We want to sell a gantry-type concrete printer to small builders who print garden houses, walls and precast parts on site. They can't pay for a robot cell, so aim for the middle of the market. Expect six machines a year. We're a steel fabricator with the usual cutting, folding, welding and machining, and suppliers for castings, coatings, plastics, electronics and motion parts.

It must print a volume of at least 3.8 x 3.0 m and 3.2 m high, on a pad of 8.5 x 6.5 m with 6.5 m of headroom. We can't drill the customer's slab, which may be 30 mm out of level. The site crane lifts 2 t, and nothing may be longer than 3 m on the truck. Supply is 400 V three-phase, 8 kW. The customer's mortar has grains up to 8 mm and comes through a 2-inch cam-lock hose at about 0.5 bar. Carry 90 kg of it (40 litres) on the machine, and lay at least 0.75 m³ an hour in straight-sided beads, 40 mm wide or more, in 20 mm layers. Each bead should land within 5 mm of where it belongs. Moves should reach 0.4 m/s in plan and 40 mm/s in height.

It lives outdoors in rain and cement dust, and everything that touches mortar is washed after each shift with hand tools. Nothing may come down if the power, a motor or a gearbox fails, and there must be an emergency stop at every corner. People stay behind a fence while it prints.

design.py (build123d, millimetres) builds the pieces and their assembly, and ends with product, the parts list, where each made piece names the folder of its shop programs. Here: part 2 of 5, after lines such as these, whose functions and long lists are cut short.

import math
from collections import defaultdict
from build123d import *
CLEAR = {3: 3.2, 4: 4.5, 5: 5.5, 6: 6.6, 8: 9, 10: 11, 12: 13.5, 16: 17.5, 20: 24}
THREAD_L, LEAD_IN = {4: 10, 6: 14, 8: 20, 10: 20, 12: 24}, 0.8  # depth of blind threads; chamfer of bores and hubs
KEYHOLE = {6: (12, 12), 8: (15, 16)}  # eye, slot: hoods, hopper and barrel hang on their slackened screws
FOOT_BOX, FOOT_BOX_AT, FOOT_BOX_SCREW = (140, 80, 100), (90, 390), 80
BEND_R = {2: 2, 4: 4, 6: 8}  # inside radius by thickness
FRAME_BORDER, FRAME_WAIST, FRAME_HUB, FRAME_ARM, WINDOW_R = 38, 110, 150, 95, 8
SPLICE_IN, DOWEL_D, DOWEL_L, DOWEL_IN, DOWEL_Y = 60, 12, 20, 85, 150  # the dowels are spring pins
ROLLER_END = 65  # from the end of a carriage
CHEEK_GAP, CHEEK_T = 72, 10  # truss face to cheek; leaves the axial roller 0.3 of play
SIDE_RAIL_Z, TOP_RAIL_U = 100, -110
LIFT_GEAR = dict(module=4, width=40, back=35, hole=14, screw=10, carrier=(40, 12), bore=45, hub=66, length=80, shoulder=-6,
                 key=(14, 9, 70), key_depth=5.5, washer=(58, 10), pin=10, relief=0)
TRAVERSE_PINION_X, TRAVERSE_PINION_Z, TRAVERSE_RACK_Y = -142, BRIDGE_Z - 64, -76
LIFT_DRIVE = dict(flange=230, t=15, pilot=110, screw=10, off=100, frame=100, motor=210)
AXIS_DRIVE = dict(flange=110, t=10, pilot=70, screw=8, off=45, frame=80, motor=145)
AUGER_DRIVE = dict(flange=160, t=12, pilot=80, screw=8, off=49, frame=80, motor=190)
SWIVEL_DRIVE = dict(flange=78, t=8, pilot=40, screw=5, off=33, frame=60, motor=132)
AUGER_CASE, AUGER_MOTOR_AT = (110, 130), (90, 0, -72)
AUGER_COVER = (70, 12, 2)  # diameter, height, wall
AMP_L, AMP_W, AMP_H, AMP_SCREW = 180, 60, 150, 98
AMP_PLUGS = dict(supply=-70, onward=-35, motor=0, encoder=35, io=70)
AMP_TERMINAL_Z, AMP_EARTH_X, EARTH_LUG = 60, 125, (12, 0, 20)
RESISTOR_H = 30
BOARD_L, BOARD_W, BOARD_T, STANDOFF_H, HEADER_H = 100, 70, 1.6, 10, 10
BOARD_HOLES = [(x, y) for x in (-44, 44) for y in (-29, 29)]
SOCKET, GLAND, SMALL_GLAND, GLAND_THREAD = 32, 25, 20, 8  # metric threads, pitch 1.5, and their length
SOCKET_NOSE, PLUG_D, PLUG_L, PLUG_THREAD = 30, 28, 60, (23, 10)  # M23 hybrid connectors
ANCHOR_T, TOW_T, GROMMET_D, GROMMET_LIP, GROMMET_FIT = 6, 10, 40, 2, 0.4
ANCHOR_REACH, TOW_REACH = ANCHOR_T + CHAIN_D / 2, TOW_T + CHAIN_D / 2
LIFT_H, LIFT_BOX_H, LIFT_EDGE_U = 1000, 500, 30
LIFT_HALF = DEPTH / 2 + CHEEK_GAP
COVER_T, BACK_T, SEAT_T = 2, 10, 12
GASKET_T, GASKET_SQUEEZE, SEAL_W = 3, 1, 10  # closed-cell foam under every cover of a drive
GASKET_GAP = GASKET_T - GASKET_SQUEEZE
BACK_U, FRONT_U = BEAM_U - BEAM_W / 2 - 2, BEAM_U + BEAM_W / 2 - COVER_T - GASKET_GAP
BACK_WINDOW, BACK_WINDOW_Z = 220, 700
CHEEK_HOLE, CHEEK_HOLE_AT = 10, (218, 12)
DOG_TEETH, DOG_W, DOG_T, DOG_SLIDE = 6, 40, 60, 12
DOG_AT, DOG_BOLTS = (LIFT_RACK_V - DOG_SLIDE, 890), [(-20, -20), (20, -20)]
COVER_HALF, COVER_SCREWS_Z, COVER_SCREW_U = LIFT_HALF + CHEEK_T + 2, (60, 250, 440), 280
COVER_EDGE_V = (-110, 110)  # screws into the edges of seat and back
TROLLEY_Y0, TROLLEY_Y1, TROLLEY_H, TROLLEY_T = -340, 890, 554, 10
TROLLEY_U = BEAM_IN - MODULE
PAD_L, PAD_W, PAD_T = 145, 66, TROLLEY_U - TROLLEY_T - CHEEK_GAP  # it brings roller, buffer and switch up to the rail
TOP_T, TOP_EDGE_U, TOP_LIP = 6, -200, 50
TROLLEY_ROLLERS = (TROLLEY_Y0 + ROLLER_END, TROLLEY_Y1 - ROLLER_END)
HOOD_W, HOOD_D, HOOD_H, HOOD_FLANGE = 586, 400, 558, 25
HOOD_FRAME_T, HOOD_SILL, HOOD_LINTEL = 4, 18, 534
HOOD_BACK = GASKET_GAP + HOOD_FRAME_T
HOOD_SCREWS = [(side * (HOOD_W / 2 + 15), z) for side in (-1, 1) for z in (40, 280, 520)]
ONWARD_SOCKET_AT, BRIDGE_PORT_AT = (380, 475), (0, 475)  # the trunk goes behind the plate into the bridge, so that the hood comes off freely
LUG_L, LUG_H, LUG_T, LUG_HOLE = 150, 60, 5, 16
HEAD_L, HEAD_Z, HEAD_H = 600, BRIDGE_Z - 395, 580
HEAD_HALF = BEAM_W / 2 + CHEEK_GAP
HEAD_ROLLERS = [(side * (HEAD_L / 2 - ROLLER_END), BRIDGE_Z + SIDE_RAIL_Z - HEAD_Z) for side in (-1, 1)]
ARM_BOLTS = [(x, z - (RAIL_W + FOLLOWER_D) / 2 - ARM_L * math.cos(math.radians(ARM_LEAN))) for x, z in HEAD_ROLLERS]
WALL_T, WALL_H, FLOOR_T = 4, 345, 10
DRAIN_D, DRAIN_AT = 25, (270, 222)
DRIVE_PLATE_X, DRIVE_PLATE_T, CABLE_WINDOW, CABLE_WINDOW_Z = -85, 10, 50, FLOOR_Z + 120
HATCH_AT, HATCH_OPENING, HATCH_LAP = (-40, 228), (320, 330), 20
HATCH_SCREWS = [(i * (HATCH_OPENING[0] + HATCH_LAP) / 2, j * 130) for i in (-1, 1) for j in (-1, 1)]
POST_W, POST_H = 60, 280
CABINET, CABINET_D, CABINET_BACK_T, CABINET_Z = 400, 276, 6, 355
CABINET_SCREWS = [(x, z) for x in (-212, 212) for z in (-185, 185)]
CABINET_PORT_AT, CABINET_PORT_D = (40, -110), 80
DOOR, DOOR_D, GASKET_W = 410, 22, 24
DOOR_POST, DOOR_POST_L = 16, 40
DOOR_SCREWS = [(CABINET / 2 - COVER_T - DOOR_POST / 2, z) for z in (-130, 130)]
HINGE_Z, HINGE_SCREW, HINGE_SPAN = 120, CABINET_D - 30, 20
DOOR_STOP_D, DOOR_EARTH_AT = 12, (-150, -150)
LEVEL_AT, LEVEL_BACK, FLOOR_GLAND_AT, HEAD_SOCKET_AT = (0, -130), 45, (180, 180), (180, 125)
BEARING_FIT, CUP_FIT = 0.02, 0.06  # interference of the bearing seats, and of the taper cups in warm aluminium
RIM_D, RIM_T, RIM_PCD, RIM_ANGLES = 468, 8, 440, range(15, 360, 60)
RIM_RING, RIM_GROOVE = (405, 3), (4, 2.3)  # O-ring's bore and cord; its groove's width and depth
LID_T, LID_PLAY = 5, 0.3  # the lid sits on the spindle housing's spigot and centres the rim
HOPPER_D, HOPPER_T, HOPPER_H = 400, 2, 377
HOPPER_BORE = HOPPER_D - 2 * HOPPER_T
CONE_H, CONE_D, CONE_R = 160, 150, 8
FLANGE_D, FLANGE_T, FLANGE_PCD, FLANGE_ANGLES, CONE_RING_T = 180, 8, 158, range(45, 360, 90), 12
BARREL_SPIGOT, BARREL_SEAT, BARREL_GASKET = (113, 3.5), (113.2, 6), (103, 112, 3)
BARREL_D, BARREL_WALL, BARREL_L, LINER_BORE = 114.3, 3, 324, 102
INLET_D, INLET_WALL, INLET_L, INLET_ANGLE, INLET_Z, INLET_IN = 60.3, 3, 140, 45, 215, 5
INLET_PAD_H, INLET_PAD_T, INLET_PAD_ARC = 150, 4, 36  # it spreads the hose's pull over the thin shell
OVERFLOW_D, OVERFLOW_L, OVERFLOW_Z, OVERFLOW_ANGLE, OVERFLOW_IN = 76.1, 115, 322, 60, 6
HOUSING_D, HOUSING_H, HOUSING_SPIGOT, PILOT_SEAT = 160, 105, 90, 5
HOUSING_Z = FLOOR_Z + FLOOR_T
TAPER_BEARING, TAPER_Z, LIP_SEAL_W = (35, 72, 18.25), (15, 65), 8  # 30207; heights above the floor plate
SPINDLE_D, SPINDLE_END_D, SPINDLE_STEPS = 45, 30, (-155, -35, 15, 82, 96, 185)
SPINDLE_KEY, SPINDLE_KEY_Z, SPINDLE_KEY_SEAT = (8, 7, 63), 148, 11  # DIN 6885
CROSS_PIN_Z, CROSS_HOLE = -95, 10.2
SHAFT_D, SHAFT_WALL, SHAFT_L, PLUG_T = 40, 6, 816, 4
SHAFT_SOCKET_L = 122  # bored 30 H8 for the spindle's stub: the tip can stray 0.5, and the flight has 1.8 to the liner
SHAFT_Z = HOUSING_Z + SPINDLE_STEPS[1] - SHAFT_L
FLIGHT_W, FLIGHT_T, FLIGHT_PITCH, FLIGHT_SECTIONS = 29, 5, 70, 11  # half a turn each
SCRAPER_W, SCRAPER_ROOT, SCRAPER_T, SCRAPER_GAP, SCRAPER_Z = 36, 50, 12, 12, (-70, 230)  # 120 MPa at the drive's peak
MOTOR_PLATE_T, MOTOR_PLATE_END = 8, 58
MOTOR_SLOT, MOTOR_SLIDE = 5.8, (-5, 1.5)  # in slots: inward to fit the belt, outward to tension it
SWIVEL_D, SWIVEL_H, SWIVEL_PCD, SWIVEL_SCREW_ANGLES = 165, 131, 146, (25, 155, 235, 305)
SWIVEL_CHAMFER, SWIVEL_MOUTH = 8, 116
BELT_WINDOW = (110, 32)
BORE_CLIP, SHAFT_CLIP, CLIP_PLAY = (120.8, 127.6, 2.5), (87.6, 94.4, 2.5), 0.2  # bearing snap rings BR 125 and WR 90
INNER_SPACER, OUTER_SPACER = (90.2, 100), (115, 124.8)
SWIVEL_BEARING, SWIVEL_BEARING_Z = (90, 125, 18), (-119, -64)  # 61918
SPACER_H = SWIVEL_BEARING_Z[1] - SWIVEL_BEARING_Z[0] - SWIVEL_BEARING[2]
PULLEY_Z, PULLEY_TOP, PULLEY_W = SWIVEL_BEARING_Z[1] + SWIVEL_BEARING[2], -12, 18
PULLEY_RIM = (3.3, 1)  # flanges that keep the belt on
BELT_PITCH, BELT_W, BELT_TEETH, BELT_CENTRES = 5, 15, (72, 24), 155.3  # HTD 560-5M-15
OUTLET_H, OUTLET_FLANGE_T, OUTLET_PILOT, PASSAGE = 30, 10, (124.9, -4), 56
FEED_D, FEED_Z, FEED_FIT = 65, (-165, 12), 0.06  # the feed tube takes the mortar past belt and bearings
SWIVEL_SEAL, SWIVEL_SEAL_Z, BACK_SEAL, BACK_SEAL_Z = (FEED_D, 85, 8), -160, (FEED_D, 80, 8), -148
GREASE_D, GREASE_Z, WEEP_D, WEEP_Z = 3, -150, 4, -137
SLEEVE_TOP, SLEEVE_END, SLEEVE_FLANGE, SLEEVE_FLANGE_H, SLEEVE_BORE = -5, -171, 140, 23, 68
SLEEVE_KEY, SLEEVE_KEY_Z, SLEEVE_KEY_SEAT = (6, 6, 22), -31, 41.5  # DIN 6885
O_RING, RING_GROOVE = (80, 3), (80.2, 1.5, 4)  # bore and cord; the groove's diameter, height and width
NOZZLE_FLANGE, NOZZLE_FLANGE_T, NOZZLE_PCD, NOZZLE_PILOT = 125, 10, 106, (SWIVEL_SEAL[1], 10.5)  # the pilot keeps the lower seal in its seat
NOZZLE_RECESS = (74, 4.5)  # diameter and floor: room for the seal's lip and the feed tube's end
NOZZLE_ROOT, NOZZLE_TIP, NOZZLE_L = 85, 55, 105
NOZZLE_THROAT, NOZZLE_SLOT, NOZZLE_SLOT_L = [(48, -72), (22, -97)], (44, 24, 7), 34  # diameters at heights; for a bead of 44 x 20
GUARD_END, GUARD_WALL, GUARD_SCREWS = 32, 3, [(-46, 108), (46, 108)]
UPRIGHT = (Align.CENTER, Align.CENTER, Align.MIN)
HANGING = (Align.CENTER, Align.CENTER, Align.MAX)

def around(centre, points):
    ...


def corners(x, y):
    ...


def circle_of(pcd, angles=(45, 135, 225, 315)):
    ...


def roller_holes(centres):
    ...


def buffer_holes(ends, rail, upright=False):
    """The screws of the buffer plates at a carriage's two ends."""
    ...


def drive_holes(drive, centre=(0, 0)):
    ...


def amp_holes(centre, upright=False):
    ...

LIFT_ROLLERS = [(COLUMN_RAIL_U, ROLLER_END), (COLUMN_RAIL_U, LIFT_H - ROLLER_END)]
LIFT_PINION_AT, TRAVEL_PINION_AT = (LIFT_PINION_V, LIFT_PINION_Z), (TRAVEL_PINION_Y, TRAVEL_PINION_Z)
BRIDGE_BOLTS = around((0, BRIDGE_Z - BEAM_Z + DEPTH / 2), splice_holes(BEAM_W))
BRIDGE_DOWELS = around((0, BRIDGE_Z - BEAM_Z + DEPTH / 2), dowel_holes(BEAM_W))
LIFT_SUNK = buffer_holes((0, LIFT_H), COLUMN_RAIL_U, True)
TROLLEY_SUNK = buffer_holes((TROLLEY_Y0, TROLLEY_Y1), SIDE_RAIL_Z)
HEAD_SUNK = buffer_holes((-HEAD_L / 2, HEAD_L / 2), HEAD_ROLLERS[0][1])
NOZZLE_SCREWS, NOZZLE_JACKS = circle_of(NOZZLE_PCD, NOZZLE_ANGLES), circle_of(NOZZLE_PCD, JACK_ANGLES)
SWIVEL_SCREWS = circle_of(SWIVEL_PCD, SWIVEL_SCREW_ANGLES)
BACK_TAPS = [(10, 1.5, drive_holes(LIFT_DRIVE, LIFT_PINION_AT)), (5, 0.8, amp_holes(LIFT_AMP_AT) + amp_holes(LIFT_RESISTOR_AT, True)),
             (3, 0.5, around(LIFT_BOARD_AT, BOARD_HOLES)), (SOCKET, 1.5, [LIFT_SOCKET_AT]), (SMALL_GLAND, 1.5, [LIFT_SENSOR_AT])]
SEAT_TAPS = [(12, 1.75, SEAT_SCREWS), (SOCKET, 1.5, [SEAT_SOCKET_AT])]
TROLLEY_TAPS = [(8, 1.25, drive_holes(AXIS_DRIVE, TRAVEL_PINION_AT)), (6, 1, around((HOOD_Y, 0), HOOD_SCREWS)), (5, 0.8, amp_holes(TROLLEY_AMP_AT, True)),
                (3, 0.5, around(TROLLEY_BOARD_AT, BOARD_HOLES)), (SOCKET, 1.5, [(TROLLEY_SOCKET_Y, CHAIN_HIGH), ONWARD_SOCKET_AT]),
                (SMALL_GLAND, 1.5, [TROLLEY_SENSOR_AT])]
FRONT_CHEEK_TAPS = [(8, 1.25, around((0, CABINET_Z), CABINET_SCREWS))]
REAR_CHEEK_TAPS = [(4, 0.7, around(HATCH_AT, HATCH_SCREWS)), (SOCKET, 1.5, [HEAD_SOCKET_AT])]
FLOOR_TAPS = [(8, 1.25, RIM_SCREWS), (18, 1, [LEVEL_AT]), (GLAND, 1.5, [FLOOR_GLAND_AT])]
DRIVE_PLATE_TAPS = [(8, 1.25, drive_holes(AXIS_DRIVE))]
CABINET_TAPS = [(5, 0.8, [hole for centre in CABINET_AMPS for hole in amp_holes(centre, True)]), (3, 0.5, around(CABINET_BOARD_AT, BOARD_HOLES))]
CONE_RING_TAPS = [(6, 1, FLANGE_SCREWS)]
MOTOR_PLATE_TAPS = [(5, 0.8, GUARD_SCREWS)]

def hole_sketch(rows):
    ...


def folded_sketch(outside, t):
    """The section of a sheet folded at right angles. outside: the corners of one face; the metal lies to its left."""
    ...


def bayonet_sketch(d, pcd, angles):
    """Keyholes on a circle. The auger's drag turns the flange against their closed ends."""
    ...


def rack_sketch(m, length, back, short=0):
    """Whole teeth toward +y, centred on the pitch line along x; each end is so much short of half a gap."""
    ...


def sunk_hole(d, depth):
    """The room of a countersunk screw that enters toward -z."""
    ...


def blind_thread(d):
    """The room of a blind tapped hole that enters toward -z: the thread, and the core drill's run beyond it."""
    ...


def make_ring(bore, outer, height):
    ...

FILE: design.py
def make_auger_cover():  # it comes fitted to the reducer; its gasket and fixing are not drawn
    """It shuts the hollow shaft's upper end, so that no rain or wash water runs down the keyway into the spindle's bearings."""
    d, height, wall = AUGER_COVER
    with BuildPart() as cover:
        Cylinder(d / 2, height, align=HANGING)
        fillet(cover.edges().sort_by(Axis.Z)[0], wall)
        Hole(d / 2 - wall, height - wall)
    return cover.part


def make_auger_output():
    with BuildPart() as shaft:
        Cylinder(24.97, AUGER_CASE[1], align=HANGING)
        with Locations((0, 0, AUGER_MOTOR_AT[2])):
            Cylinder(45, 30)
        Hole(SPINDLE_END_D / 2)
        Box(SPINDLE_END_D / 2 + 3.3, SPINDLE_KEY[0], AUGER_CASE[1], align=(Align.MIN, Align.CENTER, Align.MAX), mode=Mode.SUBTRACT)
    return shaft.part


# ---- Lifting carriage
# The cover's threads in the plates' edges: (mouth, way in)
CHEEK_EDGE_TAPS = [*(((FRONT_U, z, 0), (-1, 0, 0)) for z in COVER_SCREWS_Z), ((COVER_SCREW_U, 0, 0), (0, 1, 0))]
BACK_EDGE_TAPS = [((v, 0, 0), (0, 1, 0)) for v in COVER_EDGE_V]
SEAT_EDGE_TAPS = [((FRONT_U, v, 0), (-1, 0, 0)) for v in COVER_EDGE_V]


def mouths_of(taps):
    return [Plane(at, z_dir=-Vector(way)) for at, way in taps]


def make_lift_cheek():
    with BuildPart() as cheek:
        with BuildSketch() as outline:
            Polygon((LIFT_EDGE_U, 0), (FRONT_U, 0), (FRONT_U, LIFT_BOX_H), (BACK_U, LIFT_BOX_H), (BACK_U, LIFT_H), (LIFT_EDGE_U, LIFT_H), align=None)
            fillet(outline.vertices(), 4)
            with Locations(*roller_holes(LIFT_ROLLERS)):
                Circle(CLEAR[10] / 2, mode=Mode.SUBTRACT)
            with Locations(CHEEK_HOLE_AT):
                Circle(CHEEK_HOLE / 2, mode=Mode.SUBTRACT)
        extrude(amount=CHEEK_T / 2, both=True)
        with Locations(*[(u, z, CHEEK_T / 2) for u, z in LIFT_SUNK]):
            add(sunk_hole(10, CHEEK_T), mode=Mode.SUBTRACT)
        with Locations(*mouths_of(CHEEK_EDGE_TAPS)):
            add(blind_thread(4), mode=Mode.SUBTRACT)
    return cheek.part


def make_mirrored_lift_cheek():
    return mirror(make_lift_cheek(), Plane.XY)


def make_lift_back():
    with BuildPart() as back:
        with BuildSketch():
            Rectangle(2 * LIFT_HALF, LIFT_H, align=(Align.CENTER, Align.MIN))
            with Locations(LIFT_PINION_AT):
                Circle(LIFT_DRIVE["pilot"] / 2, mode=Mode.SUBTRACT)
            with Locations((0, BACK_WINDOW_Z)):
                Circle(BACK_WINDOW / 2, mode=Mode.SUBTRACT)
            with Locations(*[(DOG_AT[0] + v + DOG_SLIDE / 2, DOG_AT[1] + z) for z, v in DOG_BOLTS]):
                SlotCenterToCenter(DOG_SLIDE, CLEAR[12], mode=Mode.SUBTRACT)
            add(hole_sketch(BACK_TAPS), mode=Mode.SUBTRACT)
        extrude(amount=BACK_T / 2, both=True)
        with Locations(*mouths_of(BACK_EDGE_TAPS)):
            add(blind_thread(4), mode=Mode.SUBTRACT)
    return back.part


DOG_L = round(DOG_TEETH * math.pi * LIFT_GEAR["module"])


def make_parking_dog():
    """Drawn stowed. Pushed along its slots into the rack and bolted fast, it holds the carriage while the gearmotor is off."""
    with BuildPart() as dog:
        with BuildSketch():
            add(rack_sketch(LIFT_GEAR["module"], DOG_L, DOG_W - LIFT_GEAR["module"]))
        extrude(amount=DOG_T)
        with Locations(*DOG_BOLTS):
            add(blind_thread(12), rotation=(180, 0, 0), mode=Mode.SUBTRACT)
    return dog.part


def make_lift_seat():
    """Welded to back and cheeks from below, so that the side beam lies flat on it."""
    with BuildPart() as seat:
        with BuildSketch():
            with Locations((BACK_U, 0)):
                Rectangle(FRONT_U - BACK_U, 2 * LIFT_HALF, align=(Align.MIN, Align.CENTER))
            add(hole_sketch(SEAT_TAPS), mode=Mode.SUBTRACT)
        extrude(amount=SEAT_T / 2, both=True)
        with Locations(*mouths_of(SEAT_EDGE_TAPS)):
            add(blind_thread(4), mode=Mode.SUBTRACT)
    return seat.part


COVER_OFF = GASKET_GAP + COVER_T
COVER_FOLD = [(BACK_U - BACK_T, -COVER_OFF), (FRONT_U + COVER_OFF, -COVER_OFF), (FRONT_U + COVER_OFF, LIFT_BOX_H - 1)]
COVER_SCREW_V = (-LIFT_HALF - CHEEK_T / 2, LIFT_HALF + CHEEK_T / 2)
COVER_FRONT_SCREWS = [*((FRONT_U + COVER_OFF, z, v) for z in COVER_SCREWS_Z for v in COVER_SCREW_V),
                      *((FRONT_U + COVER_OFF, LIFT_BOX_H - SEAT_T / 2, v) for v in COVER_EDGE_V)]
COVER_FLOOR_SCREWS = [*((COVER_SCREW_U, -COVER_OFF, v) for v in COVER_SCREW_V), *((BACK_U - BACK_T / 2, -COVER_OFF, v) for v in COVER_EDGE_V)]
COVER_HOLES = [*((at, (-1, 0, 0)) for at in COVER_FRONT_SCREWS), *((at, (0, 1, 0)) for at in COVER_FLOOR_SCREWS)]


def make_lift_cover():
    with BuildPart() as cover:
        with BuildSketch():
            add(folded_sketch(COVER_FOLD, COVER_T))
        extrude(amount=COVER_HALF, both=True)
        with Locations(*mouths_of(COVER_HOLES)):
            Hole(CLEAR[4] / 2, COVER_T)
    return cover.part


def make_cover_seal():
    """Foam strip, stuck all round the inside of the cover; the edges of cheeks, seat and back press into it."""
    start, floor, front, top = COVER_FOLD[0][0], -GASKET_GAP, FRONT_U + GASKET_GAP, COVER_FOLD[2][1]
    with BuildPart() as seal:
        with BuildSketch() as section:
            Polygon((start, floor), (front, floor), (front, top), (front - GASKET_T, top), (front - GASKET_T, floor + GASKET_T), (start, floor + GASKET_T), align=None)
            fillet(section.vertices().sort_by_distance((front, floor, 0))[:2], BEND_R[COVER_T])
        extrude(amount=LIFT_HALF + SEAL_W, both=True)
        with Locations((start + SEAL_W, top - SEAL_W)):
            Box(front, LIFT_BOX_H, 2 * LIFT_HALF, align=(Align.MIN, Align.MAX, Align.CENTER), mode=Mode.SUBTRACT)
        with Locations(*mouths_of(COVER_HOLES)):
            Hole(CLEAR[4] / 2, COVER_T + GASKET_T)
    return seal.part


# ---- Trolley
def make_trolley_plate():
    with BuildPart() as plate:
        with BuildSketch():
            with Locations((TROLLEY_Y0, 0)):
                Rectangle(TROLLEY_Y1 - TROLLEY_Y0, TROLLEY_H, align=Align.MIN)
            with Locations(TRAVEL_PINION_AT):
                Circle(AXIS_DRIVE["pilot"] / 2, mode=Mode.SUBTRACT)
            with Locations(*roller_holes([(y, SIDE_RAIL_Z) for y in TROLLEY_ROLLERS])):
                Circle(CLEAR[10] / 2, mode=Mode.SUBTRACT)
            add(hole_sketch([(CLEAR[16], None, BRIDGE_BOLTS), (DOWEL_D, None, BRIDGE_DOWELS), (GROMMET_D, None, [BRIDGE_PORT_AT])]), mode=Mode.SUBTRACT)
            add(hole_sketch(TROLLEY_TAPS), mode=Mode.SUBTRACT)
        extrude(amount=TROLLEY_T / 2, both=True)
        with Locations(*[(y, z, TROLLEY_T / 2) for y, z in TROLLEY_SUNK]):
            add(sunk_hole(10, TROLLEY_T), mode=Mode.SUBTRACT)
    return plate.part


def make_mirrored_trolley_plate():
    return mirror(make_trolley_plate(), Plane.XY)


def make_trolley_pad():
    with BuildPart() as pad:
        with BuildSketch():
            RectangleRounded(PAD_L, PAD_W, 4, align=(Align.MIN, Align.CENTER))
            with Locations(*roller_holes([(ROLLER_END, 0)]), *buffer_holes((0, PAD_L), 0)[:2]):
                Circle(CLEAR[10] / 2, mode=Mode.SUBTRACT)
        extrude(amount=PAD_T / 2, both=True)
    return pad.part


TOP_FOLD = [(TROLLEY_U, TOP_T), (TOP_EDGE_U, TOP_T), (TOP_EDGE_U, TOP_T - TOP_LIP)]


def make_trolley_top():
    half = (TROLLEY_Y1 - TROLLEY_Y0) / 2
    with BuildPart() as top:
        with BuildSketch():
            add(folded_sketch(TOP_FOLD, TOP_T))
        extrude(amount=half, both=True)
        with BuildSketch(Plane.XZ):
            with Locations(*roller_holes([(TOP_RAIL_U, side * (half - ROLLER_END)) for side in (-1, 1)])):
                Circle(CLEAR[10] / 2)
        extrude(amount=-TOP_T, mode=Mode.SUBTRACT)
    return top.part


HOOD_FOLD = [(HOOD_W / 2, HOOD_BACK), (HOOD_W / 2, HOOD_D), (-HOOD_W / 2, HOOD_D), (-HOOD_W / 2, HOOD_BACK)]


def make_hood():
    with BuildPart() as hood:
        with BuildSketch():
            add(folded_sketch(HOOD_FOLD, COVER_T))
        extrude(amount=HOOD_H)
    return hood.part


def hood_frame_sketch(bottom, top):
    with BuildSketch(mode=Mode.PRIVATE) as sketch:
        with Locations((0, bottom)):
            RectangleRounded(HOOD_W + 2 * HOOD_FLANGE, top - bottom, 4, align=(Align.CENTER, Align.MIN))
        with Locations((0, HOOD_SILL)):
            RectangleRounded(HOOD_W - 4 * COVER_T, HOOD_LINTEL - HOOD_SILL, WINDOW_R, align=(Align.CENTER, Align.MIN), mode=Mode.SUBTRACT)
    return sketch.sketch


def make_hood_frame():
    """Seal-welded all round the hood's mouth, it presses on the gasket."""
    eye, slot = KEYHOLE[6]
    with BuildPart() as frame:
        with BuildSketch():
            add(hood_frame_sketch(-COVER_T, HOOD_H + COVER_T))
            with Locations(*around((0, -slot / 2), HOOD_SCREWS)):
                SlotCenterToCenter(slot, CLEAR[6], rotation=90, mode=Mode.SUBTRACT)
            with Locations(*around((0, -slot), HOOD_SCREWS)):
                Circle(eye / 2, mode=Mode.SUBTRACT)
        extrude(amount=HOOD_FRAME_T / 2, both=True)
    return frame.part


def make_hood_gasket():
    with BuildPart() as gasket:
        with BuildSketch():
            add(hood_frame_sketch(0, TROLLEY_H))
            with Locations(*HOOD_SCREWS):
                Circle(DOOR_STOP_D / 2 + 0.3, mode=Mode.SUBTRACT)
        extrude(amount=GASKET_T / 2, both=True)
    return gasket.part


def make_hood_lid():
    with BuildPart() as lid:
        with BuildSketch() as outline:
            Rectangle(HOOD_W, HOOD_D - HOOD_BACK, align=(Align.CENTER, Align.MAX))
            fillet(outline.vertices().group_by(Axis.Y)[-1], BEND_R[COVER_T] + COVER_T)
        extrude(amount=COVER_T / 2, both=True)
    return lid.part


def make_hose_lug():
    with BuildPart() as lug:
        with BuildSketch() as outline:
            Rectangle(LUG_L, LUG_H, align=(Align.CENTER, Align.MIN))
            fillet(outline.vertices().group_by(Axis.Y)[-1], 5)
            with Locations((-LUG_L / 6, LUG_H / 3)):
                Circle(LUG_HOLE / 2, mode=Mode.SUBTRACT)
        extrude(amount=LUG_T / 2, both=True)
    return lug.part


# ---- Head carriage
def head_cheek(taps):
    with BuildPart(mode=Mode.PRIVATE) as cheek:
        with BuildSketch():
            RectangleRounded(HEAD_L, HEAD_H, 4, align=(Align.CENTER, Align.MIN))
            add(hole_sketch([(CLEAR[10], None, roller_holes(HEAD_ROLLERS)), (CLEAR[12], None, ARM_BOLTS), *taps]), mode=Mode.SUBTRACT)
        extrude(amount=CHEEK_T / 2, both=True)
        with Locations(*[(x, z, CHEEK_T / 2) for x, z in HEAD_SUNK]):
            add(sunk_hole(10, CHEEK_T), mode=Mode.SUBTRACT)
    return cheek.part


def make_front_cheek():
    with BuildPart() as cheek:
        add(head_cheek(FRONT_CHEEK_TAPS))
        with Locations(*around((0, CABINET_Z), [CABINET_PORT_AT])):
            Hole(CABINET_PORT_D / 2)
    return cheek.part


def make_rear_cheek():
    blank = mirror(head_cheek(REAR_CHEEK_TAPS), Plane.XY)
    with BuildPart() as cheek:
        add(blank)
        with BuildSketch():
            with Locations(HATCH_AT):
                RectangleRounded(*HATCH_OPENING, 12)
        extrude(amount=CHEEK_T, both=True, mode=Mode.SUBTRACT)
    return cheek.part


def make_head_wall():
    with BuildPart() as wall:
        with BuildSketch():
            Rectangle(2 * HEAD_HALF, WALL_H, align=(Align.CENTER, Align.MIN))
        extrude(amount=WALL_T / 2, both=True)
    return wall.part


def make_head_floor():
    with BuildPart() as floor:
        with BuildSketch():
            Rectangle(HEAD_L - 2 * WALL_T, 2 * HEAD_HALF)
            Circle(HOUSING_SPIGOT / 2, mode=Mode.SUBTRACT)
            with Locations(*drive_holes(AUGER_DRIVE)):
                Circle(CLEAR[8] / 2, mode=Mode.SUBTRACT)
            with Locations(*corners(*DRAIN_AT)):
                Circle(DRAIN_D / 2, mode=Mode.SUBTRACT)
            add(hole_sketch(FLOOR_TAPS), mode=Mode.SUBTRACT)
        extrude(amount=FLOOR_T / 2, both=True)
    return floor.part


def make_drive_plate():
    left, bottom = WALL_T - HEAD_L / 2 - TRAVERSE_PINION_X, HOUSING_Z - TRAVERSE_PINION_Z
    with BuildPart() as plate:
        with BuildSketch():
            with Locations((left, bottom)):
                Rectangle(DRIVE_PLATE_X - TRAVERSE_PINION_X - left, AXIS_DRIVE["flange"] / 2 + 2 - bottom, align=Align.MIN)
            Circle(AXIS_DRIVE["pilot"] / 2, mode=Mode.SUBTRACT)
            with Locations((0, CABLE_WINDOW_Z - TRAVERSE_PINION_Z)):
                Circle(CABLE_WINDOW / 2, mode=Mode.SUBTRACT)
            add(hole_sketch(DRIVE_PLATE_TAPS), mode=Mode.SUBTRACT)
        extrude(amount=DRIVE_PLATE_T / 2, both=True)
    return plate.part


def make_chain_post():
    with BuildPart() as post:
        with BuildSketch() as outline:
            Rectangle(POST_W, POST_H, align=(Align.CENTER, Align.MIN))
            fillet(outline.vertices().group_by(Axis.Y)[-1], 8)
        extrude(amount=CHEEK_T / 2, both=True)
    return post.part


def make_hatch():
    with BuildPart() as hatch:
        with BuildSketch():
            RectangleRounded(HATCH_OPENING[0] + 2 * HATCH_LAP, HATCH_OPENING[1] + 2 * HATCH_LAP, 12)
            with Locations(*HATCH_SCREWS):
                Circle(CLEAR[4] / 2, mode=Mode.SUBTRACT)
            with GridLocations(130, 20, 2, 5):
                SlotOverall(100, 6, mode=Mode.SUBTRACT)  # air for the two motors
        extrude(amount=COVER_T / 2, both=True)
    return hatch.part


def make_cabinet_back():
    with BuildPart() as back:
        with BuildSketch():
            RectangleRounded(CABINET, CABINET, 2)
            with Locations(*CABINET_SCREWS):
                RectangleRounded(30, 22, 2)
                Circle(CLEAR[8] / 2, mode=Mode.SUBTRACT)
            with Locations(CABINET_PORT_AT):
                Circle(CABINET_PORT_D / 2, mode=Mode.SUBTRACT)
            add(hole_sketch(CABINET_TAPS), mode=Mode.SUBTRACT)
        extrude(amount=CABINET_BACK_T / 2, both=True)
    return back.part


ROOF_FOLD = [(CABINET / 2, CABINET / 2), (-CABINET / 2, CABINET / 2), (-CABINET / 2, COVER_T - CABINET / 2)]


def make_cabinet_roof():
    """The roof and the hinges' side."""
    with BuildPart() as roof:
        with BuildSketch(Plane.XY.offset(CABINET_BACK_T)):
            add(folded_sketch(ROOF_FOLD, COVER_T))
        extrude(amount=CABINET_D - CABINET_BACK_T)
        with Locations(*[Plane((-CABINET / 2, z, HINGE_SCREW), z_dir=(-1, 0, 0)) for z in (-HINGE_Z, HINGE_Z)]):
            Hole(CLEAR[4] / 2, COVER_T)
    return roof.part


def make_cabinet_floor():
    """The floor and the screws' side."""
    with BuildPart() as floor:
        with BuildSketch(Plane.XY.offset(CABINET_BACK_T)):
            add(folded_sketch([(-x, -y) for x, y in ROOF_FOLD], COVER_T))
        extrude(amount=CABINET_D - CABINET_BACK_T)
    return floor.part


def make_door_post():
    with BuildPart() as post:
        Box(DOOR_POST, DOOR_POST, DOOR_POST_L, align=HANGING)
        add(blind_thread(6), mode=Mode.SUBTRACT)
    return post.part


DOOR_RELIEF = 6


def make_door():
    half = DOOR / 2
    with BuildPart() as door:
        for plane in (Plane.XZ, Plane.YZ):
            with BuildSketch(plane):
                add(folded_sketch([(-half, DOOR_D), (-half, 0), (half, 0), (half, DOOR_D)], COVER_T))
            extrude(amount=half - DOOR_RELIEF, both=True)
        with Locations(*DOOR_SCREWS):
            Hole(CLEAR[6] / 2)
    return door.part


def make_gasket():
    outer = CABINET + 2
    with BuildPart() as gasket:
        with BuildSketch():
            RectangleRounded(outer, outer, 5)
            RectangleRounded(outer - 2 * GASKET_W, outer - 2 * GASKET_W, 5, mode=Mode.SUBTRACT)
            with Locations(*DOOR_SCREWS):
                Circle(DOOR_STOP_D / 2 + 0.3, mode=Mode.SUBTRACT)
        extrude(amount=GASKET_T / 2, both=True)
    return gasket.part


def make_hinge():
    """A cranked cabinet hinge: one leaf is screwed to the wall, the other welded to the door's flange."""
    step, span = (DOOR - CABINET) / 2, HINGE_SPAN
    with BuildPart() as hinge:
        Box(16, 40, step + 3, align=UPRIGHT)
        with Locations((span / 2, 0, step)):
            Box(span + 14, 40, 3, align=UPRIGHT)
        with Locations((span / 2, 0, step + 4.5)):
            Cylinder(4, 40, rotation=(90, 0, 0))
        Hole(CLEAR[4] / 2)
    return hinge.part


# ---- Extruder
def make_hopper_lid():
    with BuildPart() as lid:
        with BuildSketch():
            Circle((HOPPER_BORE - LID_PLAY) / 2)
            Circle(HOUSING_SPIGOT / 2 + 0.1, mode=Mode.SUBTRACT)
            with Locations(*drive_holes(AUGER_DRIVE)):
                Circle(CLEAR[8] / 2, mode=Mode.SUBTRACT)
            with Locations(LEVEL_AT):
                Circle(10, mode=Mode.SUBTRACT)
        extrude(amount=LID_T / 2, both=True)
    return lid.part


def make_hopper_rim():
    """Its bore and the cone ring's seat are cut in line, once the hopper is welded."""
    with BuildPart() as rim:
        with BuildSketch():
            Circle(RIM_D / 2)
            Circle(HOPPER_BORE / 2, mode=Mode.SUBTRACT)
            add(bayonet_sketch(8, RIM_PCD, RIM_ANGLES), mode=Mode.SUBTRACT)
        extrude(amount=RIM_T / 2, both=True)
        with BuildSketch(Plane.XY.offset(RIM_T / 2)):
            Circle((sum(RIM_RING) + RIM_GROOVE[0]) / 2)
            Circle((sum(RIM_RING) - RIM_GROOVE[0]) / 2, mode=Mode.SUBTRACT)
        extrude(amount=-RIM_GROOVE[1], mode=Mode.SUBTRACT)
    return rim.part


INLET_BORE = INLET_D - 2 * INLET_WALL
INLET_HOLE = (INLET_D / 2 + 0.5, INLET_D / 2 / math.cos(math.radians(INLET_ANGLE)) + 2)
PAD_HOLE, OVERFLOW_HOLE = (INLET_HOLE[0] + 0.4, INLET_HOLE[1] + 1), OVERFLOW_D / 2 + 0.4
SEAM_GAP = 0.2


def make_hopper_shell():
    with BuildPart() as shell:
        with BuildSketch():
            Circle(HOPPER_D / 2)
            Circle(HOPPER_D / 2 - HOPPER_T, mode=Mode.SUBTRACT)
            with Locations((HOPPER_D / 2, 0)):
                Rectangle(4 * HOPPER_T, SEAM_GAP, mode=Mode.SUBTRACT)  # butt-welded seam
        extrude(amount=HOPPER_H)
        with BuildSketch(Plane.XZ):
            with Locations((0, INLET_Z - HOPPER_T / 2)):
                Ellipse(*INLET_HOLE)
        extrude(amount=-HOPPER_D, mode=Mode.SUBTRACT)
        with BuildSketch(Plane((0, 0, OVERFLOW_Z), z_dir=(*circle_of(2, [OVERFLOW_ANGLE])[0], 0))):
            Circle(OVERFLOW_HOLE)
        extrude(amount=HOPPER_D, mode=Mode.SUBTRACT)
    return shell.part


def make_inlet_pad():
    """It lies on the shell about the x axis."""
    inside = HOPPER_D / 2
    with BuildPart() as pad:
        with BuildSketch(Plane.XZ.rotated((0, 0, -INLET_PAD_ARC / 2))):
            with Locations((inside, 0)):
                Rectangle(INLET_PAD_T, INLET_PAD_H, align=(Align.MIN, Align.CENTER))
        revolve(axis=Axis.Z, revolution_arc=INLET_PAD_ARC)
        for x in (inside - 10, inside + 10):
            with BuildSketch(Plane.YZ.offset(x)):
                Ellipse(PAD_HOLE[0] * x / inside, PAD_HOLE[1])
        loft(mode=Mode.SUBTRACT)
    return pad.part


def make_overflow():
    """Always open and wider than the feed, it keeps the pump's pressure off the hopper; the wash lance goes in by it too."""
    return make_ring(OVERFLOW_D - 2 * INLET_WALL, OVERFLOW_D, OVERFLOW_L)


def cone_line():
    """The inside of the cone, from the outlet up: four points."""
    return [(LINER_BORE / 2, HOPPER_T), (CONE_D / 2 - HOPPER_T, HOPPER_T), (HOPPER_D / 2 - HOPPER_T, CONE_H - CONE_R), (HOPPER_D / 2 - HOPPER_T, CONE_H)]


def make_hopper_cone():
    inner = cone_line()
    slope = math.atan2(inner[2][1] - inner[1][1], inner[2][0] - inner[1][0])
    outer = [(inner[0][0], 0), (inner[1][0] + HOPPER_T * math.tan(slope / 2), 0),
             (HOPPER_D / 2, inner[2][1] - HOPPER_T * math.tan(math.pi / 4 - slope / 2)), (HOPPER_D / 2, CONE_H)]
    with BuildPart() as cone:
        with BuildSketch(Plane.XZ) as wall:
            Polygon(*outer, *inner[::-1], align=None)
            for line, radius in ((inner, CONE_R), (outer, CONE_R + HOPPER_T)):
                for corner in line[1:3]:
                    fillet(wall.vertices().sort_by_distance((*corner, 0))[0], radius)
        revolve(axis=Axis.Z)
    return cone.part


def make_cone_ring():
    with BuildPart() as ring:
        with BuildSketch():
            Circle(FLANGE_D / 2)
            Circle(LINER_BORE / 2, mode=Mode.SUBTRACT)
            add(hole_sketch(CONE_RING_TAPS), mode=Mode.SUBTRACT)
        extrude(amount=CONE_RING_T / 2, both=True)
        with Locations((0, 0, CONE_RING_T / 2)):
            Hole(BARREL_SEAT[0] / 2, BARREL_SEAT[1])
    return ring.part


def make_inlet():
    with BuildPart() as inlet:
        with BuildSketch(Plane.XY.offset(INLET_L)):
            Circle(INLET_D / 2)
            Circle(INLET_BORE / 2, mode=Mode.SUBTRACT)
        extrude(amount=-INLET_L - INLET_D)
        split(bisect_by=Plane.XY.rotated((0, -INLET_ANGLE, 0)))
    return inlet.part


def make_coupling():
    """Cam-lock adapter, 2 inch, EN 14420-7."""
    with BuildPart() as coupling:
        with BuildSketch(Plane.XZ):
            Polygon((25, 0), (31.5, 0), (31.5, 54), (29.5, 56), (25, 56), align=None)
            with Locations((36, 34)):
                Circle(8.5, mode=Mode.SUBTRACT)
        revolve(axis=Axis.Z)
    return coupling.part


LINER_D, LINER_L = 108, BARREL_L - OUTLET_H + BARREL_SPIGOT[1]  # bonded into the barrel, flush with its end
BARREL_SHOULDER = BARREL_L - OUTLET_H - FLANGE_T


def make_barrel():
    """Its turned end takes the flange and centres it in the cone ring."""
    with BuildPart() as barrel:
        Cylinder(BARREL_SPIGOT[0] / 2, LINER_L, align=UPRIGHT)
        chamfer(barrel.edges().sort_by(Axis.Z)[-1], 0.5)
        Cylinder(BARREL_D / 2, BARREL_SHOULDER, align=UPRIGHT)
        Hole(BARREL_D / 2 - BARREL_WALL)
    return barrel.part


def make_barrel_gasket():
    return make_ring(*BARREL_GASKET)


def make_liner():
    return make_ring(LINER_BORE, LINER_D, LINER_L)


def make_barrel_flange():
    with BuildPart() as flange:
        with BuildSketch():
            Circle(FLANGE_D / 2)
            Circle(BARREL_SPIGOT[0] / 2 + 0.15, mode=Mode.SUBTRACT)
            add(bayonet_sketch(6, FLANGE_PCD, FLANGE_ANGLES), mode=Mode.SUBTRACT)
        extrude(amount=FLANGE_T / 2, both=True)
    return flange.part


HOUSING_FOOT = -FLOOR_T - LID_T
HOUSING_SHOULDERS = (TAPER_Z[0] + TAPER_BEARING[2], TAPER_Z[1])
HOUSING_BORE = 64


def make_spindle_housing():
    with BuildPart() as housing:
        Cylinder(HOUSING_D / 2, HOUSING_H, align=UPRIGHT)
        Cylinder(HOUSING_SPIGOT / 2 - 0.05, -HOUSING_FOOT, align=HANGING)
        Hole(HOUSING_BORE / 2)
        for z, align in zip(HOUSING_SHOULDERS, (HANGING, UPRIGHT)):
            with Locations((0, 0, z)):
                Cylinder((TAPER_BEARING[1] - CUP_FIT) / 2, HOUSING_H, align=align, mode=Mode.SUBTRACT)
        with Locations((0, 0, HOUSING_H)):
            Hole(AUGER_DRIVE["pilot"] / 2, PILOT_SEAT)
        ends = housing.edges().filter_by(GeomType.CIRCLE).group_by(Axis.Z)
        chamfer([*ends[0], *ends[-1], ends[-2].sort_by(SortBy.RADIUS)[0]], 1)
        with Locations(*[Plane((x, y, z), z_dir=(0, 0, up)) for x, y in drive_holes(AUGER_DRIVE) for z, up in ((0, -1), (HOUSING_H, 1))]):
            add(blind_thread(8), mode=Mode.SUBTRACT)
    return housing.part


def spindle_line():
    """(radius, z) from the auger's stub up: stub, seal land, bearing seat, thread M35 x 1.5, keyed end."""
    end, land, thread = SPINDLE_END_D / 2, SPINDLE_D / 2, TAPER_BEARING[0] / 2
    seat, z = thread + BEARING_FIT / 2, SPINDLE_STEPS
    return [(end - 1.02, z[0]), (end - 0.02, z[0] + 1), (end - 0.02, z[1]), (land - 1, z[1]), (land, z[1] + 3), (land, z[2]), (seat, z[2]),
            (seat, z[3] - 4), (thread - 1.2, z[3] - 4), (thread - 1.2, z[3]), (thread, z[3]), (thread, z[4] - 1), (thread - 1, z[4]),
            (end - 0.02, z[4]), (end - 0.02, z[5] - 1), (end - 1.02, z[5])]

def make_spindle():
    with BuildPart() as spindle:
        with BuildSketch(Plane.XZ):
            Polygon((0, SPINDLE_STEPS[0]), *spindle_line(), (0, SPINDLE_STEPS[-1]), align=None)
        revolve(axis=Axis.Z)
        with BuildSketch(Plane.YZ.offset(SPINDLE_KEY_SEAT)):
            with Locations((0, SPINDLE_KEY_Z)):
                SlotOverall(SPINDLE_KEY[2], SPINDLE_KEY[0], rotation=90)
        extrude(amount=SPINDLE_KEY[1], mode=Mode.SUBTRACT)
        with Locations(Plane((0, 0, CROSS_PIN_Z), z_dir=(1, 0, 0))):
            Hole(CROSS_HOLE / 2)
    return spindle.part


def make_auger_shaft():
    with BuildPart() as shaft:
        Cylinder(SHAFT_D / 2, SHAFT_L, align=UPRIGHT)
        Hole(SHAFT_D / 2 - SHAFT_WALL)
        with Locations((0, 0, SHAFT_L)):
            Hole(SPINDLE_END_D / 2, SHAFT_SOCKET_L)
        chamfer(shaft.edges().group_by(Axis.Z)[-1].sort_by(SortBy.RADIUS)[0], LEAD_IN)
        with Locations(Plane((0, 0, HOUSING_Z + CROSS_PIN_Z - SHAFT_Z), z_dir=(1, 0, 0))):
            Hole(CROSS_HOLE / 2)
    return shaft.part


def make_auger_plug():
    with BuildPart() as plug:
        Cylinder(SHAFT_D / 2 - 1, PLUG_T)
    return plug.part


FLIGHT_RADII = (SHAFT_D / 2 + 0.2, SHAFT_D / 2 + 0.2 + FLIGHT_W)


def flight_face(r):
    """Half the flight's thickness along the axis, which grows as the helix steepens."""
    return FLIGHT_T / 2 * math.hypot(1, FLIGHT_PITCH / (2 * math.pi * r))


def half_turn(*faces, margin=0):
    """Half a turn of a right-handed screw between two faces, each a height by radius."""
    radii = [FLIGHT_RADII[0] - margin, sum(FLIGHT_RADII) / 2, FLIGHT_RADII[1] + margin]
    with BuildPart() as screw:
        with BuildLine() as path:
            Helix(FLIGHT_PITCH, FLIGHT_PITCH / 2, radii[1])
        with BuildSketch(Plane.XZ):
            with BuildLine():
                for face in faces:
                    ThreePointArc(*[(r, face(r)) for r in radii])
                for r in radii[::2]:
                    Line(*[(r, face(r)) for face in faces])
            make_face()
        sweep(path=path.wire(), is_frenet=True)
    return screw.part


def make_flight():
    """One section of the flight, pressed from a ring sector."""
    return half_turn(flight_face, lambda r: -flight_face(r))


def make_scraper():
    """A blade that follows the wall and the cone, on an arm at each end; y = 0 is the top of the cone. Two stand opposite."""
    edge, (low, top), shaft = HOPPER_BORE / 2 - SCRAPER_GAP, SCRAPER_Z, SHAFT_D / 2
    toe = edge + low * (HOPPER_D - CONE_D) / 2 / (CONE_H - CONE_R - HOPPER_T)
    with BuildPart() as scraper:
        with BuildSketch() as outline:
            Polygon((shaft, low), (toe, low), (edge, 0), (edge, top), (shaft, top), (shaft, top - SCRAPER_ROOT), (edge - SCRAPER_W, top - SCRAPER_W),
                    (edge - SCRAPER_W, SCRAPER_W / 2), (toe - SCRAPER_W / 2, low + SCRAPER_W), (shaft, low + SCRAPER_ROOT), align=None)
            fillet(outline.vertices().filter_by(lambda v: v.X > SHAFT_D), 6)
        extrude(amount=SCRAPER_T / 2, both=True)
    return scraper.part


def make_bearing_ring(size, outer):  # without balls or rollers
    """One ring of a rolling bearing; the two meet on the pitch circle, and the faces between them are set back."""
    bore, outside, width = size
    middle, land = (bore + outside) / 4, (outside - bore) / 7
    with BuildPart() as ring:
        with BuildSketch(Plane.XZ):
            seat, edge, race = (outside / 2, outside / 2 - land, middle + 0.02) if outer else (bore / 2, bore / 2 + land, middle - 0.02)
            Polygon((seat, 0), (edge, 0), (edge, 1), (race, 1), (race, width - 1), (edge, width - 1), (edge, width), (seat, width), align=None)
        revolve(axis=Axis.Z)
    return ring.part


def make_lock_nut():
    with BuildPart() as nut:
        with BuildSketch():
            Circle(26)
            Circle(TAPER_BEARING[0] / 2, mode=Mode.SUBTRACT)
            with PolarLocations(26, 4):
                Rectangle(4, 5, mode=Mode.SUBTRACT)
        extrude(amount=11)
    return nut.part


def make_lip_seal(bore, outside, width, preload):
    """Drawn free: the lip reaches so far into its shaft, and the rim is 0.3 over its seat."""
    lip, outside = bore / 2 - preload, outside + 0.3
    with BuildPart() as seal:
        with BuildSketch(Plane.XZ):
            Polygon((lip, 0), (bore / 2 + 2, 0), (bore / 2 + 3, width - 2), (outside / 2 - 2, width - 2), (outside / 2 - 2, 0), (outside / 2, 0),
                    (outside / 2, width), (bore / 2 + 1, width), (lip, 2), align=None)
        revolve(axis=Axis.Z)
    return seal.part


# ---- Nozzle swivel
def belt_sketch(big, small):
    """The outline round two circles of these radii, on the nozzle's and the motor's axis."""
    lean = math.asin((big - small) / BELT_CENTRES)
    a, b = (big * math.cos(lean), big * math.sin(lean)), (small * math.cos(lean), BELT_CENTRES + small * math.sin(lean))
    with BuildSketch(mode=Mode.PRIVATE) as sketch:
        with BuildLine():
            ThreePointArc((-a[0], a[1]), (0, -big), a)
            Line(a, b)
            ThreePointArc(b, (0, BELT_CENTRES + small), (-b[0], b[1]))
            Line((-b[0], b[1]), (-a[0], a[1]))
        make_face()
    return sketch.sketch


def make_motor_plate():
    travel = MOTOR_SLIDE[1] - MOTOR_SLIDE[0]
    with BuildPart() as plate:
        with BuildSketch():
            add(belt_sketch(SWIVEL_D / 2, MOTOR_PLATE_END))
            Circle(OUTLET_PILOT[0] / 2 + 0.15, mode=Mode.SUBTRACT)
            with Locations((0, BELT_CENTRES + sum(MOTOR_SLIDE) / 2)):
                SlotCenterToCenter(travel, SWIVEL_DRIVE["pilot"] + 0.3, rotation=90, mode=Mode.SUBTRACT)
                with Locations(*drive_holes(SWIVEL_DRIVE)):
                    SlotCenterToCenter(travel, MOTOR_SLOT, rotation=90, mode=Mode.SUBTRACT)
            with Locations(*SWIVEL_SCREWS):
                Circle(CLEAR[6] / 2, mode=Mode.SUBTRACT)
            add(hole_sketch(MOTOR_PLATE_TAPS), mode=Mode.SUBTRACT)
        extrude(amount=MOTOR_PLATE_T / 2, both=True)
    return plate.part


def outlet_lines():
    """(radius, z) outside and inside, each from the top down; z = 0 is the motor plate's underside."""
    top, flange, (pilot, foot), seat = MOTOR_PLATE_T + OUTLET_H, MOTOR_PLATE_T + OUTLET_FLANGE_T, OUTLET_PILOT, (FEED_D - FEED_FIT) / 2
    outside = [(BARREL_D / 2, top), (BARREL_D / 2, flange), (SWIVEL_D / 2 - 1, flange), (SWIVEL_D / 2, flange - 1), (SWIVEL_D / 2, MOTOR_PLATE_T),
               (pilot / 2, MOTOR_PLATE_T), (pilot / 2, foot + 0.5), (pilot / 2 - 0.5, foot)]
    inside = [(LINER_BORE / 2, top), (PASSAGE / 2, FEED_Z[1] + 2), (PASSAGE / 2, FEED_Z[1]), (seat, FEED_Z[1]), (seat, foot + 1), (seat + 0.5, foot)]
    return outside, inside


def make_outlet():
    """Welded to the barrel, it funnels the mortar into the feed tube; its pilot centres the swivel housing on that tube."""
    outside, inside = outlet_lines()
    with BuildPart() as outlet:
        with BuildSketch(Plane.XZ):
            Polygon(*inside, *outside[::-1], align=None)
        revolve(axis=Axis.Z)
        with Locations(*SWIVEL_SCREWS):
            Hole(CLEAR[6] / 2)
    return outlet.part


def feed_line():
    """(radius, z) from the seals' lead-in up."""
    r, (foot, top) = FEED_D / 2, FEED_Z
    return [(r - 0.8, foot), (r, foot + 1.5), (r, top - 1), (r - 0.5, top)]


def make_feed_tube():
    """A wear part, hardened and ground: the seals run on it, and it is pulled out of the funnel to renew it."""
    with BuildPart() as tube:
        with BuildSketch(Plane.XZ):
            Polygon((PASSAGE / 2, FEED_Z[0]), *feed_line(), (PASSAGE / 2, FEED_Z[1]), align=None)
        revolve(axis=Axis.Z)
    return tube.part


def make_swivel_housing():
    with BuildPart() as housing:
        Cylinder(SWIVEL_D / 2, SWIVEL_H, align=HANGING)
        chamfer(housing.edges().sort_by(Axis.Z)[0], SWIVEL_CHAMFER)
        Hole(SWIVEL_MOUTH / 2)
        Hole((SWIVEL_BEARING[1] - BEARING_FIT) / 2, -SWIVEL_BEARING_Z[0])
        chamfer(housing.edges().group_by(Axis.Z)[-1], 1)
        with Locations((0, 0, PULLEY_Z)):
            Cylinder(BORE_CLIP[1] / 2, BORE_CLIP[2] + CLIP_PLAY, align=UPRIGHT, mode=Mode.SUBTRACT)
        Box(BELT_WINDOW[0], SWIVEL_D, BELT_WINDOW[1], align=(Align.CENTER, Align.MIN, Align.MAX), mode=Mode.SUBTRACT)
        with Locations(*SWIVEL_SCREWS):
            add(blind_thread(6), mode=Mode.SUBTRACT)
    return housing.part


def make_inner_spacer():
    return make_ring(*INNER_SPACER, SPACER_H)


def make_outer_spacer():
    return make_ring(*OUTER_SPACER, SPACER_H)


def sleeve_lines():
    """(radius, z) outside and inside, each from the top down."""
    seat, shoulder, flange = (SWIVEL_BEARING[0] + BEARING_FIT) / 2, SWIVEL_BEARING_Z[0], -SWIVEL_H - 2
    back, main = (BACK_SEAL[1] / 2, BACK_SEAL_Z + BACK_SEAL[2]), (SWIVEL_SEAL[1] / 2, SWIVEL_SEAL_Z + SWIVEL_SEAL[2])
    outside = [(seat - 1, SLEEVE_TOP), (seat, SLEEVE_TOP - 1), (seat, shoulder), (seat + 5, shoulder), (seat + 5, flange),
               (SLEEVE_FLANGE / 2, flange), (SLEEVE_FLANGE / 2, flange - SLEEVE_FLANGE_H), (NOZZLE_FLANGE / 2, SLEEVE_END)]
    inside = [(SLEEVE_BORE / 2, SLEEVE_TOP), (SLEEVE_BORE / 2, back[1]), back, (back[0], main[1]), main, (main[0], SLEEVE_END + 1.5), (main[0] + 0.8, SLEEVE_END)]
    return outside, inside


def make_sleeve():
    outside, inside = sleeve_lines()
    with BuildPart() as sleeve:
        with BuildSketch(Plane.XZ):
            Polygon(*inside, *outside[::-1], align=None)
            with Locations((SHAFT_CLIP[0] / 2, PULLEY_TOP)):
                Rectangle(5, SHAFT_CLIP[2] + CLIP_PLAY, align=Align.MIN, mode=Mode.SUBTRACT)
        revolve(axis=Axis.Z)
        with BuildSketch(Plane.YZ.offset(SLEEVE_KEY_SEAT)):
            with Locations((0, SLEEVE_KEY_Z)):
                SlotOverall(SLEEVE_KEY[2], SLEEVE_KEY[0], rotation=90)
        extrude(amount=SLEEVE_KEY[1], mode=Mode.SUBTRACT)
        with Locations(*[(x, y, SLEEVE_END) for x, y in NOZZLE_SCREWS]):
            add(blind_thread(6), rotation=(180, 0, 0), mode=Mode.SUBTRACT)
        with Locations(Plane((SLEEVE_FLANGE / 2, 0, GREASE_Z), z_dir=(1, 0, 0))):
            add(blind_thread(6), mode=Mode.SUBTRACT)
            Hole(GREASE_D / 2, SLEEVE_FLANGE / 2)
        with Locations(Plane((0, 0, WEEP_Z), z_dir=(0, 1, 0))):
            Hole(WEEP_D / 2)  # what passes both seals runs out here, below the bearings
    return sleeve.part


def make_grease_nipple():
    """DIN 71412 A, M6 x 1."""
    with BuildPart() as nipple:
        with BuildSketch(Plane.XZ):
            Polygon((0, -5.5), (3, -5.5), (3, 3), (2.2, 5), (3.25, 7), (2, 10), (0, 10), align=None)
        revolve(axis=Axis.Z)
        with BuildSketch():
            RegularPolygon(3.5, 6, major_radius=False)
        extrude(amount=3)
    return nipple.part


def nozzle_lines():
    """(radius, z) outside and inside, each from the top down; z = 0 is the flange's seat."""
    pilot, top, (recess, floor) = NOZZLE_PILOT[0] / 2 - 0.04, NOZZLE_PILOT[1], NOZZLE_RECESS
    outside = [(pilot - 0.5, top), (pilot, top - 0.5), (pilot, 0), (NOZZLE_FLANGE / 2, 0), (NOZZLE_FLANGE / 2, -NOZZLE_FLANGE_T),
               (NOZZLE_ROOT / 2, -NOZZLE_FLANGE_T), (NOZZLE_ROOT / 2, -3 * NOZZLE_FLANGE_T), (NOZZLE_TIP / 2, -NOZZLE_L)]
    inside = [(recess / 2, top), (recess / 2, floor), (PASSAGE / 2, floor), *((d / 2, z) for d, z in NOZZLE_THROAT), (NOZZLE_THROAT[-1][0] / 2, -NOZZLE_L)]
    return outside, inside


def make_nozzle():
    """The mortar's only way out is the slot in the tip, which rides one layer high; the swivel keeps it across the path."""
    outside, inside = nozzle_lines()
    with BuildPart() as nozzle:
        with BuildSketch(Plane.XZ):
            Polygon(*inside, *outside[::-1], align=None)
            with Locations((RING_GROOVE[0] / 2, RING_GROOVE[1])):
                Rectangle(5, RING_GROOVE[2], align=Align.MIN, mode=Mode.SUBTRACT)
        revolve(axis=Axis.Z)
        with Locations(*NOZZLE_SCREWS):
            Hole(CLEAR[6] / 2)
        with Locations(*NOZZLE_JACKS):
            Hole(3)
        with BuildSketch(Plane.XY.offset(-NOZZLE_L)):
            RectangleRounded(*NOZZLE_SLOT)
        extrude(amount=NOZZLE_SLOT_L, mode=Mode.SUBTRACT)
    return nozzle.part


def pulley_radius(teeth):
    return teeth * BELT_PITCH / (2 * math.pi) - 0.57  # HTD 5M


def pulley_sketch(teeth):
    with BuildSketch(mode=Mode.PRIVATE) as sketch:
        Circle(pulley_radius(teeth))
        with PolarLocations(pulley_radius(teeth) - 0.5, teeth, start_angle=180 / teeth):
            Circle(1.6, mode=Mode.SUBTRACT)
    return sketch.sketch


def make_big_pulley():
    height = PULLEY_TOP - PULLEY_Z
    with BuildPart() as pulley:
        with BuildSketch():
            add(pulley_sketch(BELT_TEETH[0]))
        extrude(amount=-PULLEY_W)
        with Locations((0, 0, -PULLEY_W)):
            Cylinder(pulley_radius(BELT_TEETH[0]) + PULLEY_RIM[0], PULLEY_RIM[1], align=HANGING)
        Cylinder(SWIVEL_BEARING[0] / 2 + 7, height, align=HANGING)
        Hole(SWIVEL_BEARING[0] / 2 + 0.05)
        Box(SLEEVE_KEY_SEAT + SLEEVE_KEY[1] + 0.3, SLEEVE_KEY[0], height, align=(Align.MIN, Align.CENTER, Align.MAX), mode=Mode.SUBTRACT)
    return pulley.part


def make_small_pulley():
    with BuildPart() as pulley:
        with BuildSketch():
            add(pulley_sketch(BELT_TEETH[1]))
        extrude(amount=-PULLEY_W)
        for z, align in ((0, UPRIGHT), (-PULLEY_W, HANGING)):
            with Locations((0, 0, z)):
                Cylinder(pulley_radius(BELT_TEETH[1]) + PULLEY_RIM[0], PULLEY_RIM[1], align=align)
        Hole(7)
        with Locations((0, 0, -PULLEY_W / 2)):
            Cylinder(2.5, 25, rotation=(0, 90, 0), align=UPRIGHT, mode=Mode.SUBTRACT)
    return pulley.part


def make_belt():  # its back alone, without the teeth
    big, small = (pulley_radius(teeth) for teeth in BELT_TEETH)
    with BuildPart() as belt:
        with BuildSketch():
            add(belt_sketch(big + 1.7, small + 1.7))
            add(belt_sketch(big, small), mode=Mode.SUBTRACT)
        extrude(amount=BELT_W / 2, both=True)
    return belt.part


def make_belt_guard():
    height = BELT_WINDOW[1] + GUARD_WALL
    with BuildPart() as guard:
        with BuildSketch():
            add(belt_sketch(SWIVEL_D / 2 - 12, GUARD_END))
        extrude(amount=-height)
        with BuildSketch():
            add(belt_sketch(SWIVEL_D / 2 - 12 - GUARD_WALL, GUARD_END - GUARD_WALL))
        extrude(amount=-BELT_WINDOW[1], mode=Mode.SUBTRACT)
        with Locations(*GUARD_SCREWS):
            Cylinder(7, height, align=HANGING)
            Hole(CLEAR[5] / 2)
        Hole(SWIVEL_D / 2 + 0.5)
    return guard.part


def make_circlip(bore, outside, t):
    with BuildPart() as clip:
        with BuildSketch():
            Circle(outside / 2)
            Circle(bore / 2, mode=Mode.SUBTRACT)
            Rectangle(outside, 16, align=(Align.MAX, Align.CENTER), mode=Mode.SUBTRACT)
        extrude(amount=t)
    return clip.part


def make_o_ring(bore, cord):
    with BuildPart() as ring:
        Torus((bore + cord) / 2, cord / 2)
    return ring.part


# ---- Electrics
def make_amplifier():
    with BuildPart() as amplifier:
        Box(AMP_L, AMP_W, AMP_H - 12, align=UPRIGHT)
        with Locations((0, 0, 3)), GridLocations(0, 10, 1, 5):
            Box(AMP_L, 6, 30, align=UPRIGHT, mode=Mode.SUBTRACT)  # heat sink
        Box(2 * AMP_SCREW + 14, AMP_W, 3, align=UPRIGHT)
        with Locations(*[(x, 0, AMP_H) for x in AMP_PLUGS.values()]):
            Cylinder(PLUG_THREAD[0] / 2, 12, align=HANGING)
        with Locations(*amp_holes((0, 0))):
            Hole(CLEAR[5] / 2)
    return amplifier.part


def make_resistor():
    with BuildPart() as resistor:
        Box(AMP_L, AMP_W, RESISTOR_H, align=UPRIGHT)
        chamfer(resistor.edges().filter_by(Axis.X).group_by(Axis.Z)[-1], 4)
        Box(2 * AMP_SCREW + 14, AMP_W, 3, align=UPRIGHT)
        with Locations(*amp_holes((0, 0))):
            Hole(CLEAR[5] / 2)
    return resistor.part


def make_earth_stud():  # the stud is welded on and masked; lug and nut follow the coat, but are one solid with it here
    reach, _, height = EARTH_LUG
    with BuildPart() as earth:
        Cylinder(3, 16, align=UPRIGHT)
        Cylinder(8, 4, align=UPRIGHT)
        with BuildSketch(Plane.XY.offset(4)):
            RegularPolygon(5, 6, major_radius=False)
        extrude(amount=5)
        with Locations((reach, 0, 2)):
            Box(reach, 5, 1.5, align=(Align.MAX, Align.CENTER, Align.MIN))
            Cylinder(3, height - 2, align=UPRIGHT)
    return earth.part


def make_board():
    with BuildPart() as board:
        with BuildSketch():
            Rectangle(BOARD_L, BOARD_W)
            with Locations(*BOARD_HOLES):
                Circle(CLEAR[3] / 2, mode=Mode.SUBTRACT)
        extrude(amount=BOARD_T)
    return board.part


def make_standoff():
    with BuildPart() as standoff:
        with BuildSketch():
            RegularPolygon(2.75, 6, major_radius=False)
        extrude(amount=STANDOFF_H)
        Cylinder(1.5, 5, align=HANGING)
        with Locations((0, 0, STANDOFF_H)):
            Hole(1.5, 7)
    return standoff.part


def make_gland(thread, bore):  # it is split, and its rubber insert grips two cables; drawn as one solid with one bore
    with BuildPart() as gland:
        Cylinder(thread / 2 + 1, 24, align=UPRIGHT)
        chamfer(gland.edges().sort_by(Axis.Z)[-1], 3)
        with BuildSketch():
            RegularPolygon(thread / 2 + 2.5, 6, major_radius=False)
        extrude(amount=5)
        Cylinder(thread / 2, GLAND_THREAD, align=HANGING)
        Hole(bore / 2)
    return gland.part


def make_grommet(hole, grip, ways):  # it is slit to each way, so that it goes on over plugged cables; drawn whole
    """ways: the places of the cables, by their diameter."""
    with BuildPart() as grommet:
        Cylinder(hole / 2 + GROMMET_FIT / 2, grip)
        with Locations((0, 0, grip / 2)):
            Cylinder(hole / 2 + 3, GROMMET_LIP, align=UPRIGHT)
        with Locations((0, 0, -grip / 2)):
            Cone(hole / 2 - 0.5, hole / 2 + 1, GROMMET_LIP, align=HANGING)
        for d, centres in ways.items():
            with Locations(*centres):
                Hole(d / 2)
    return grommet.part


def make_blanking_plug():
    with BuildPart() as plug:
        with BuildSketch():
            RegularPolygon(SOCKET / 2 + 2, 6, major_radius=False)
        extrude(amount=5)
        Cylinder(SOCKET / 2, GLAND_THREAD, align=HANGING)
    return plug.part


def make_socket(angled):
    """A keyed bulkhead socket of the trunk; the angled one opens toward +x."""
    base = make_blanking_plug()
    with BuildPart() as socket:
        add(base)
        if angled:
            Cylinder(PLUG_D / 2, TOW_REACH + PLUG_D / 2, align=UPRIGHT)
            chamfer(socket.edges().sort_by(Axis.Z)[-1], 2)
        with Locations(Plane((0, 0, TOW_REACH), z_dir=(1, 0, 0)) if angled else Plane.XY):
            Cylinder(PLUG_THREAD[0] / 2, SOCKET_NOSE, align=UPRIGHT)
    return socket.part


def make_trunk_plug():
    with BuildPart() as plug:
        Cylinder(PLUG_D / 2, PLUG_L, align=UPRIGHT)
        chamfer(plug.edges().sort_by(Axis.Z)[-1], 4)
        Hole(PLUG_THREAD[0] / 2, PLUG_THREAD[1] + 2)
    return plug.part


def make_foot_box():
    """The base's connector: a keyed hybrid socket and the stop button on its +y face, the trunk cable's gland on top."""
    width, depth, height = FOOT_BOX
    with BuildPart() as box:
        with BuildSketch():
            RectangleRounded(width, depth, 8)
        extrude(amount=height)
        Box(2 * FOOT_BOX_SCREW + 20, 30, 4, align=UPRIGHT)
        Cylinder(14, height + 20, align=UPRIGHT)
        with Locations((-width / 4, depth / 2, height / 2)):
            Box(44, 50, 70)
            with Locations((0, 25, 0)):
                Box(36, 30, 62, mode=Mode.SUBTRACT)
        with GridLocations(2 * FOOT_BOX_SCREW, 0, 2, 1):
            Hole(CLEAR[6] / 2)
    return box.part


def make_stop_button():
    with BuildPart() as button:
        with BuildSketch(Plane.XZ):
            Polygon((0, 0), (14, 0), (14, 18), (20, 18), (20, 26), (15, 30), (0, 30), align=None)
        revolve(axis=Axis.Z)
    return button.part
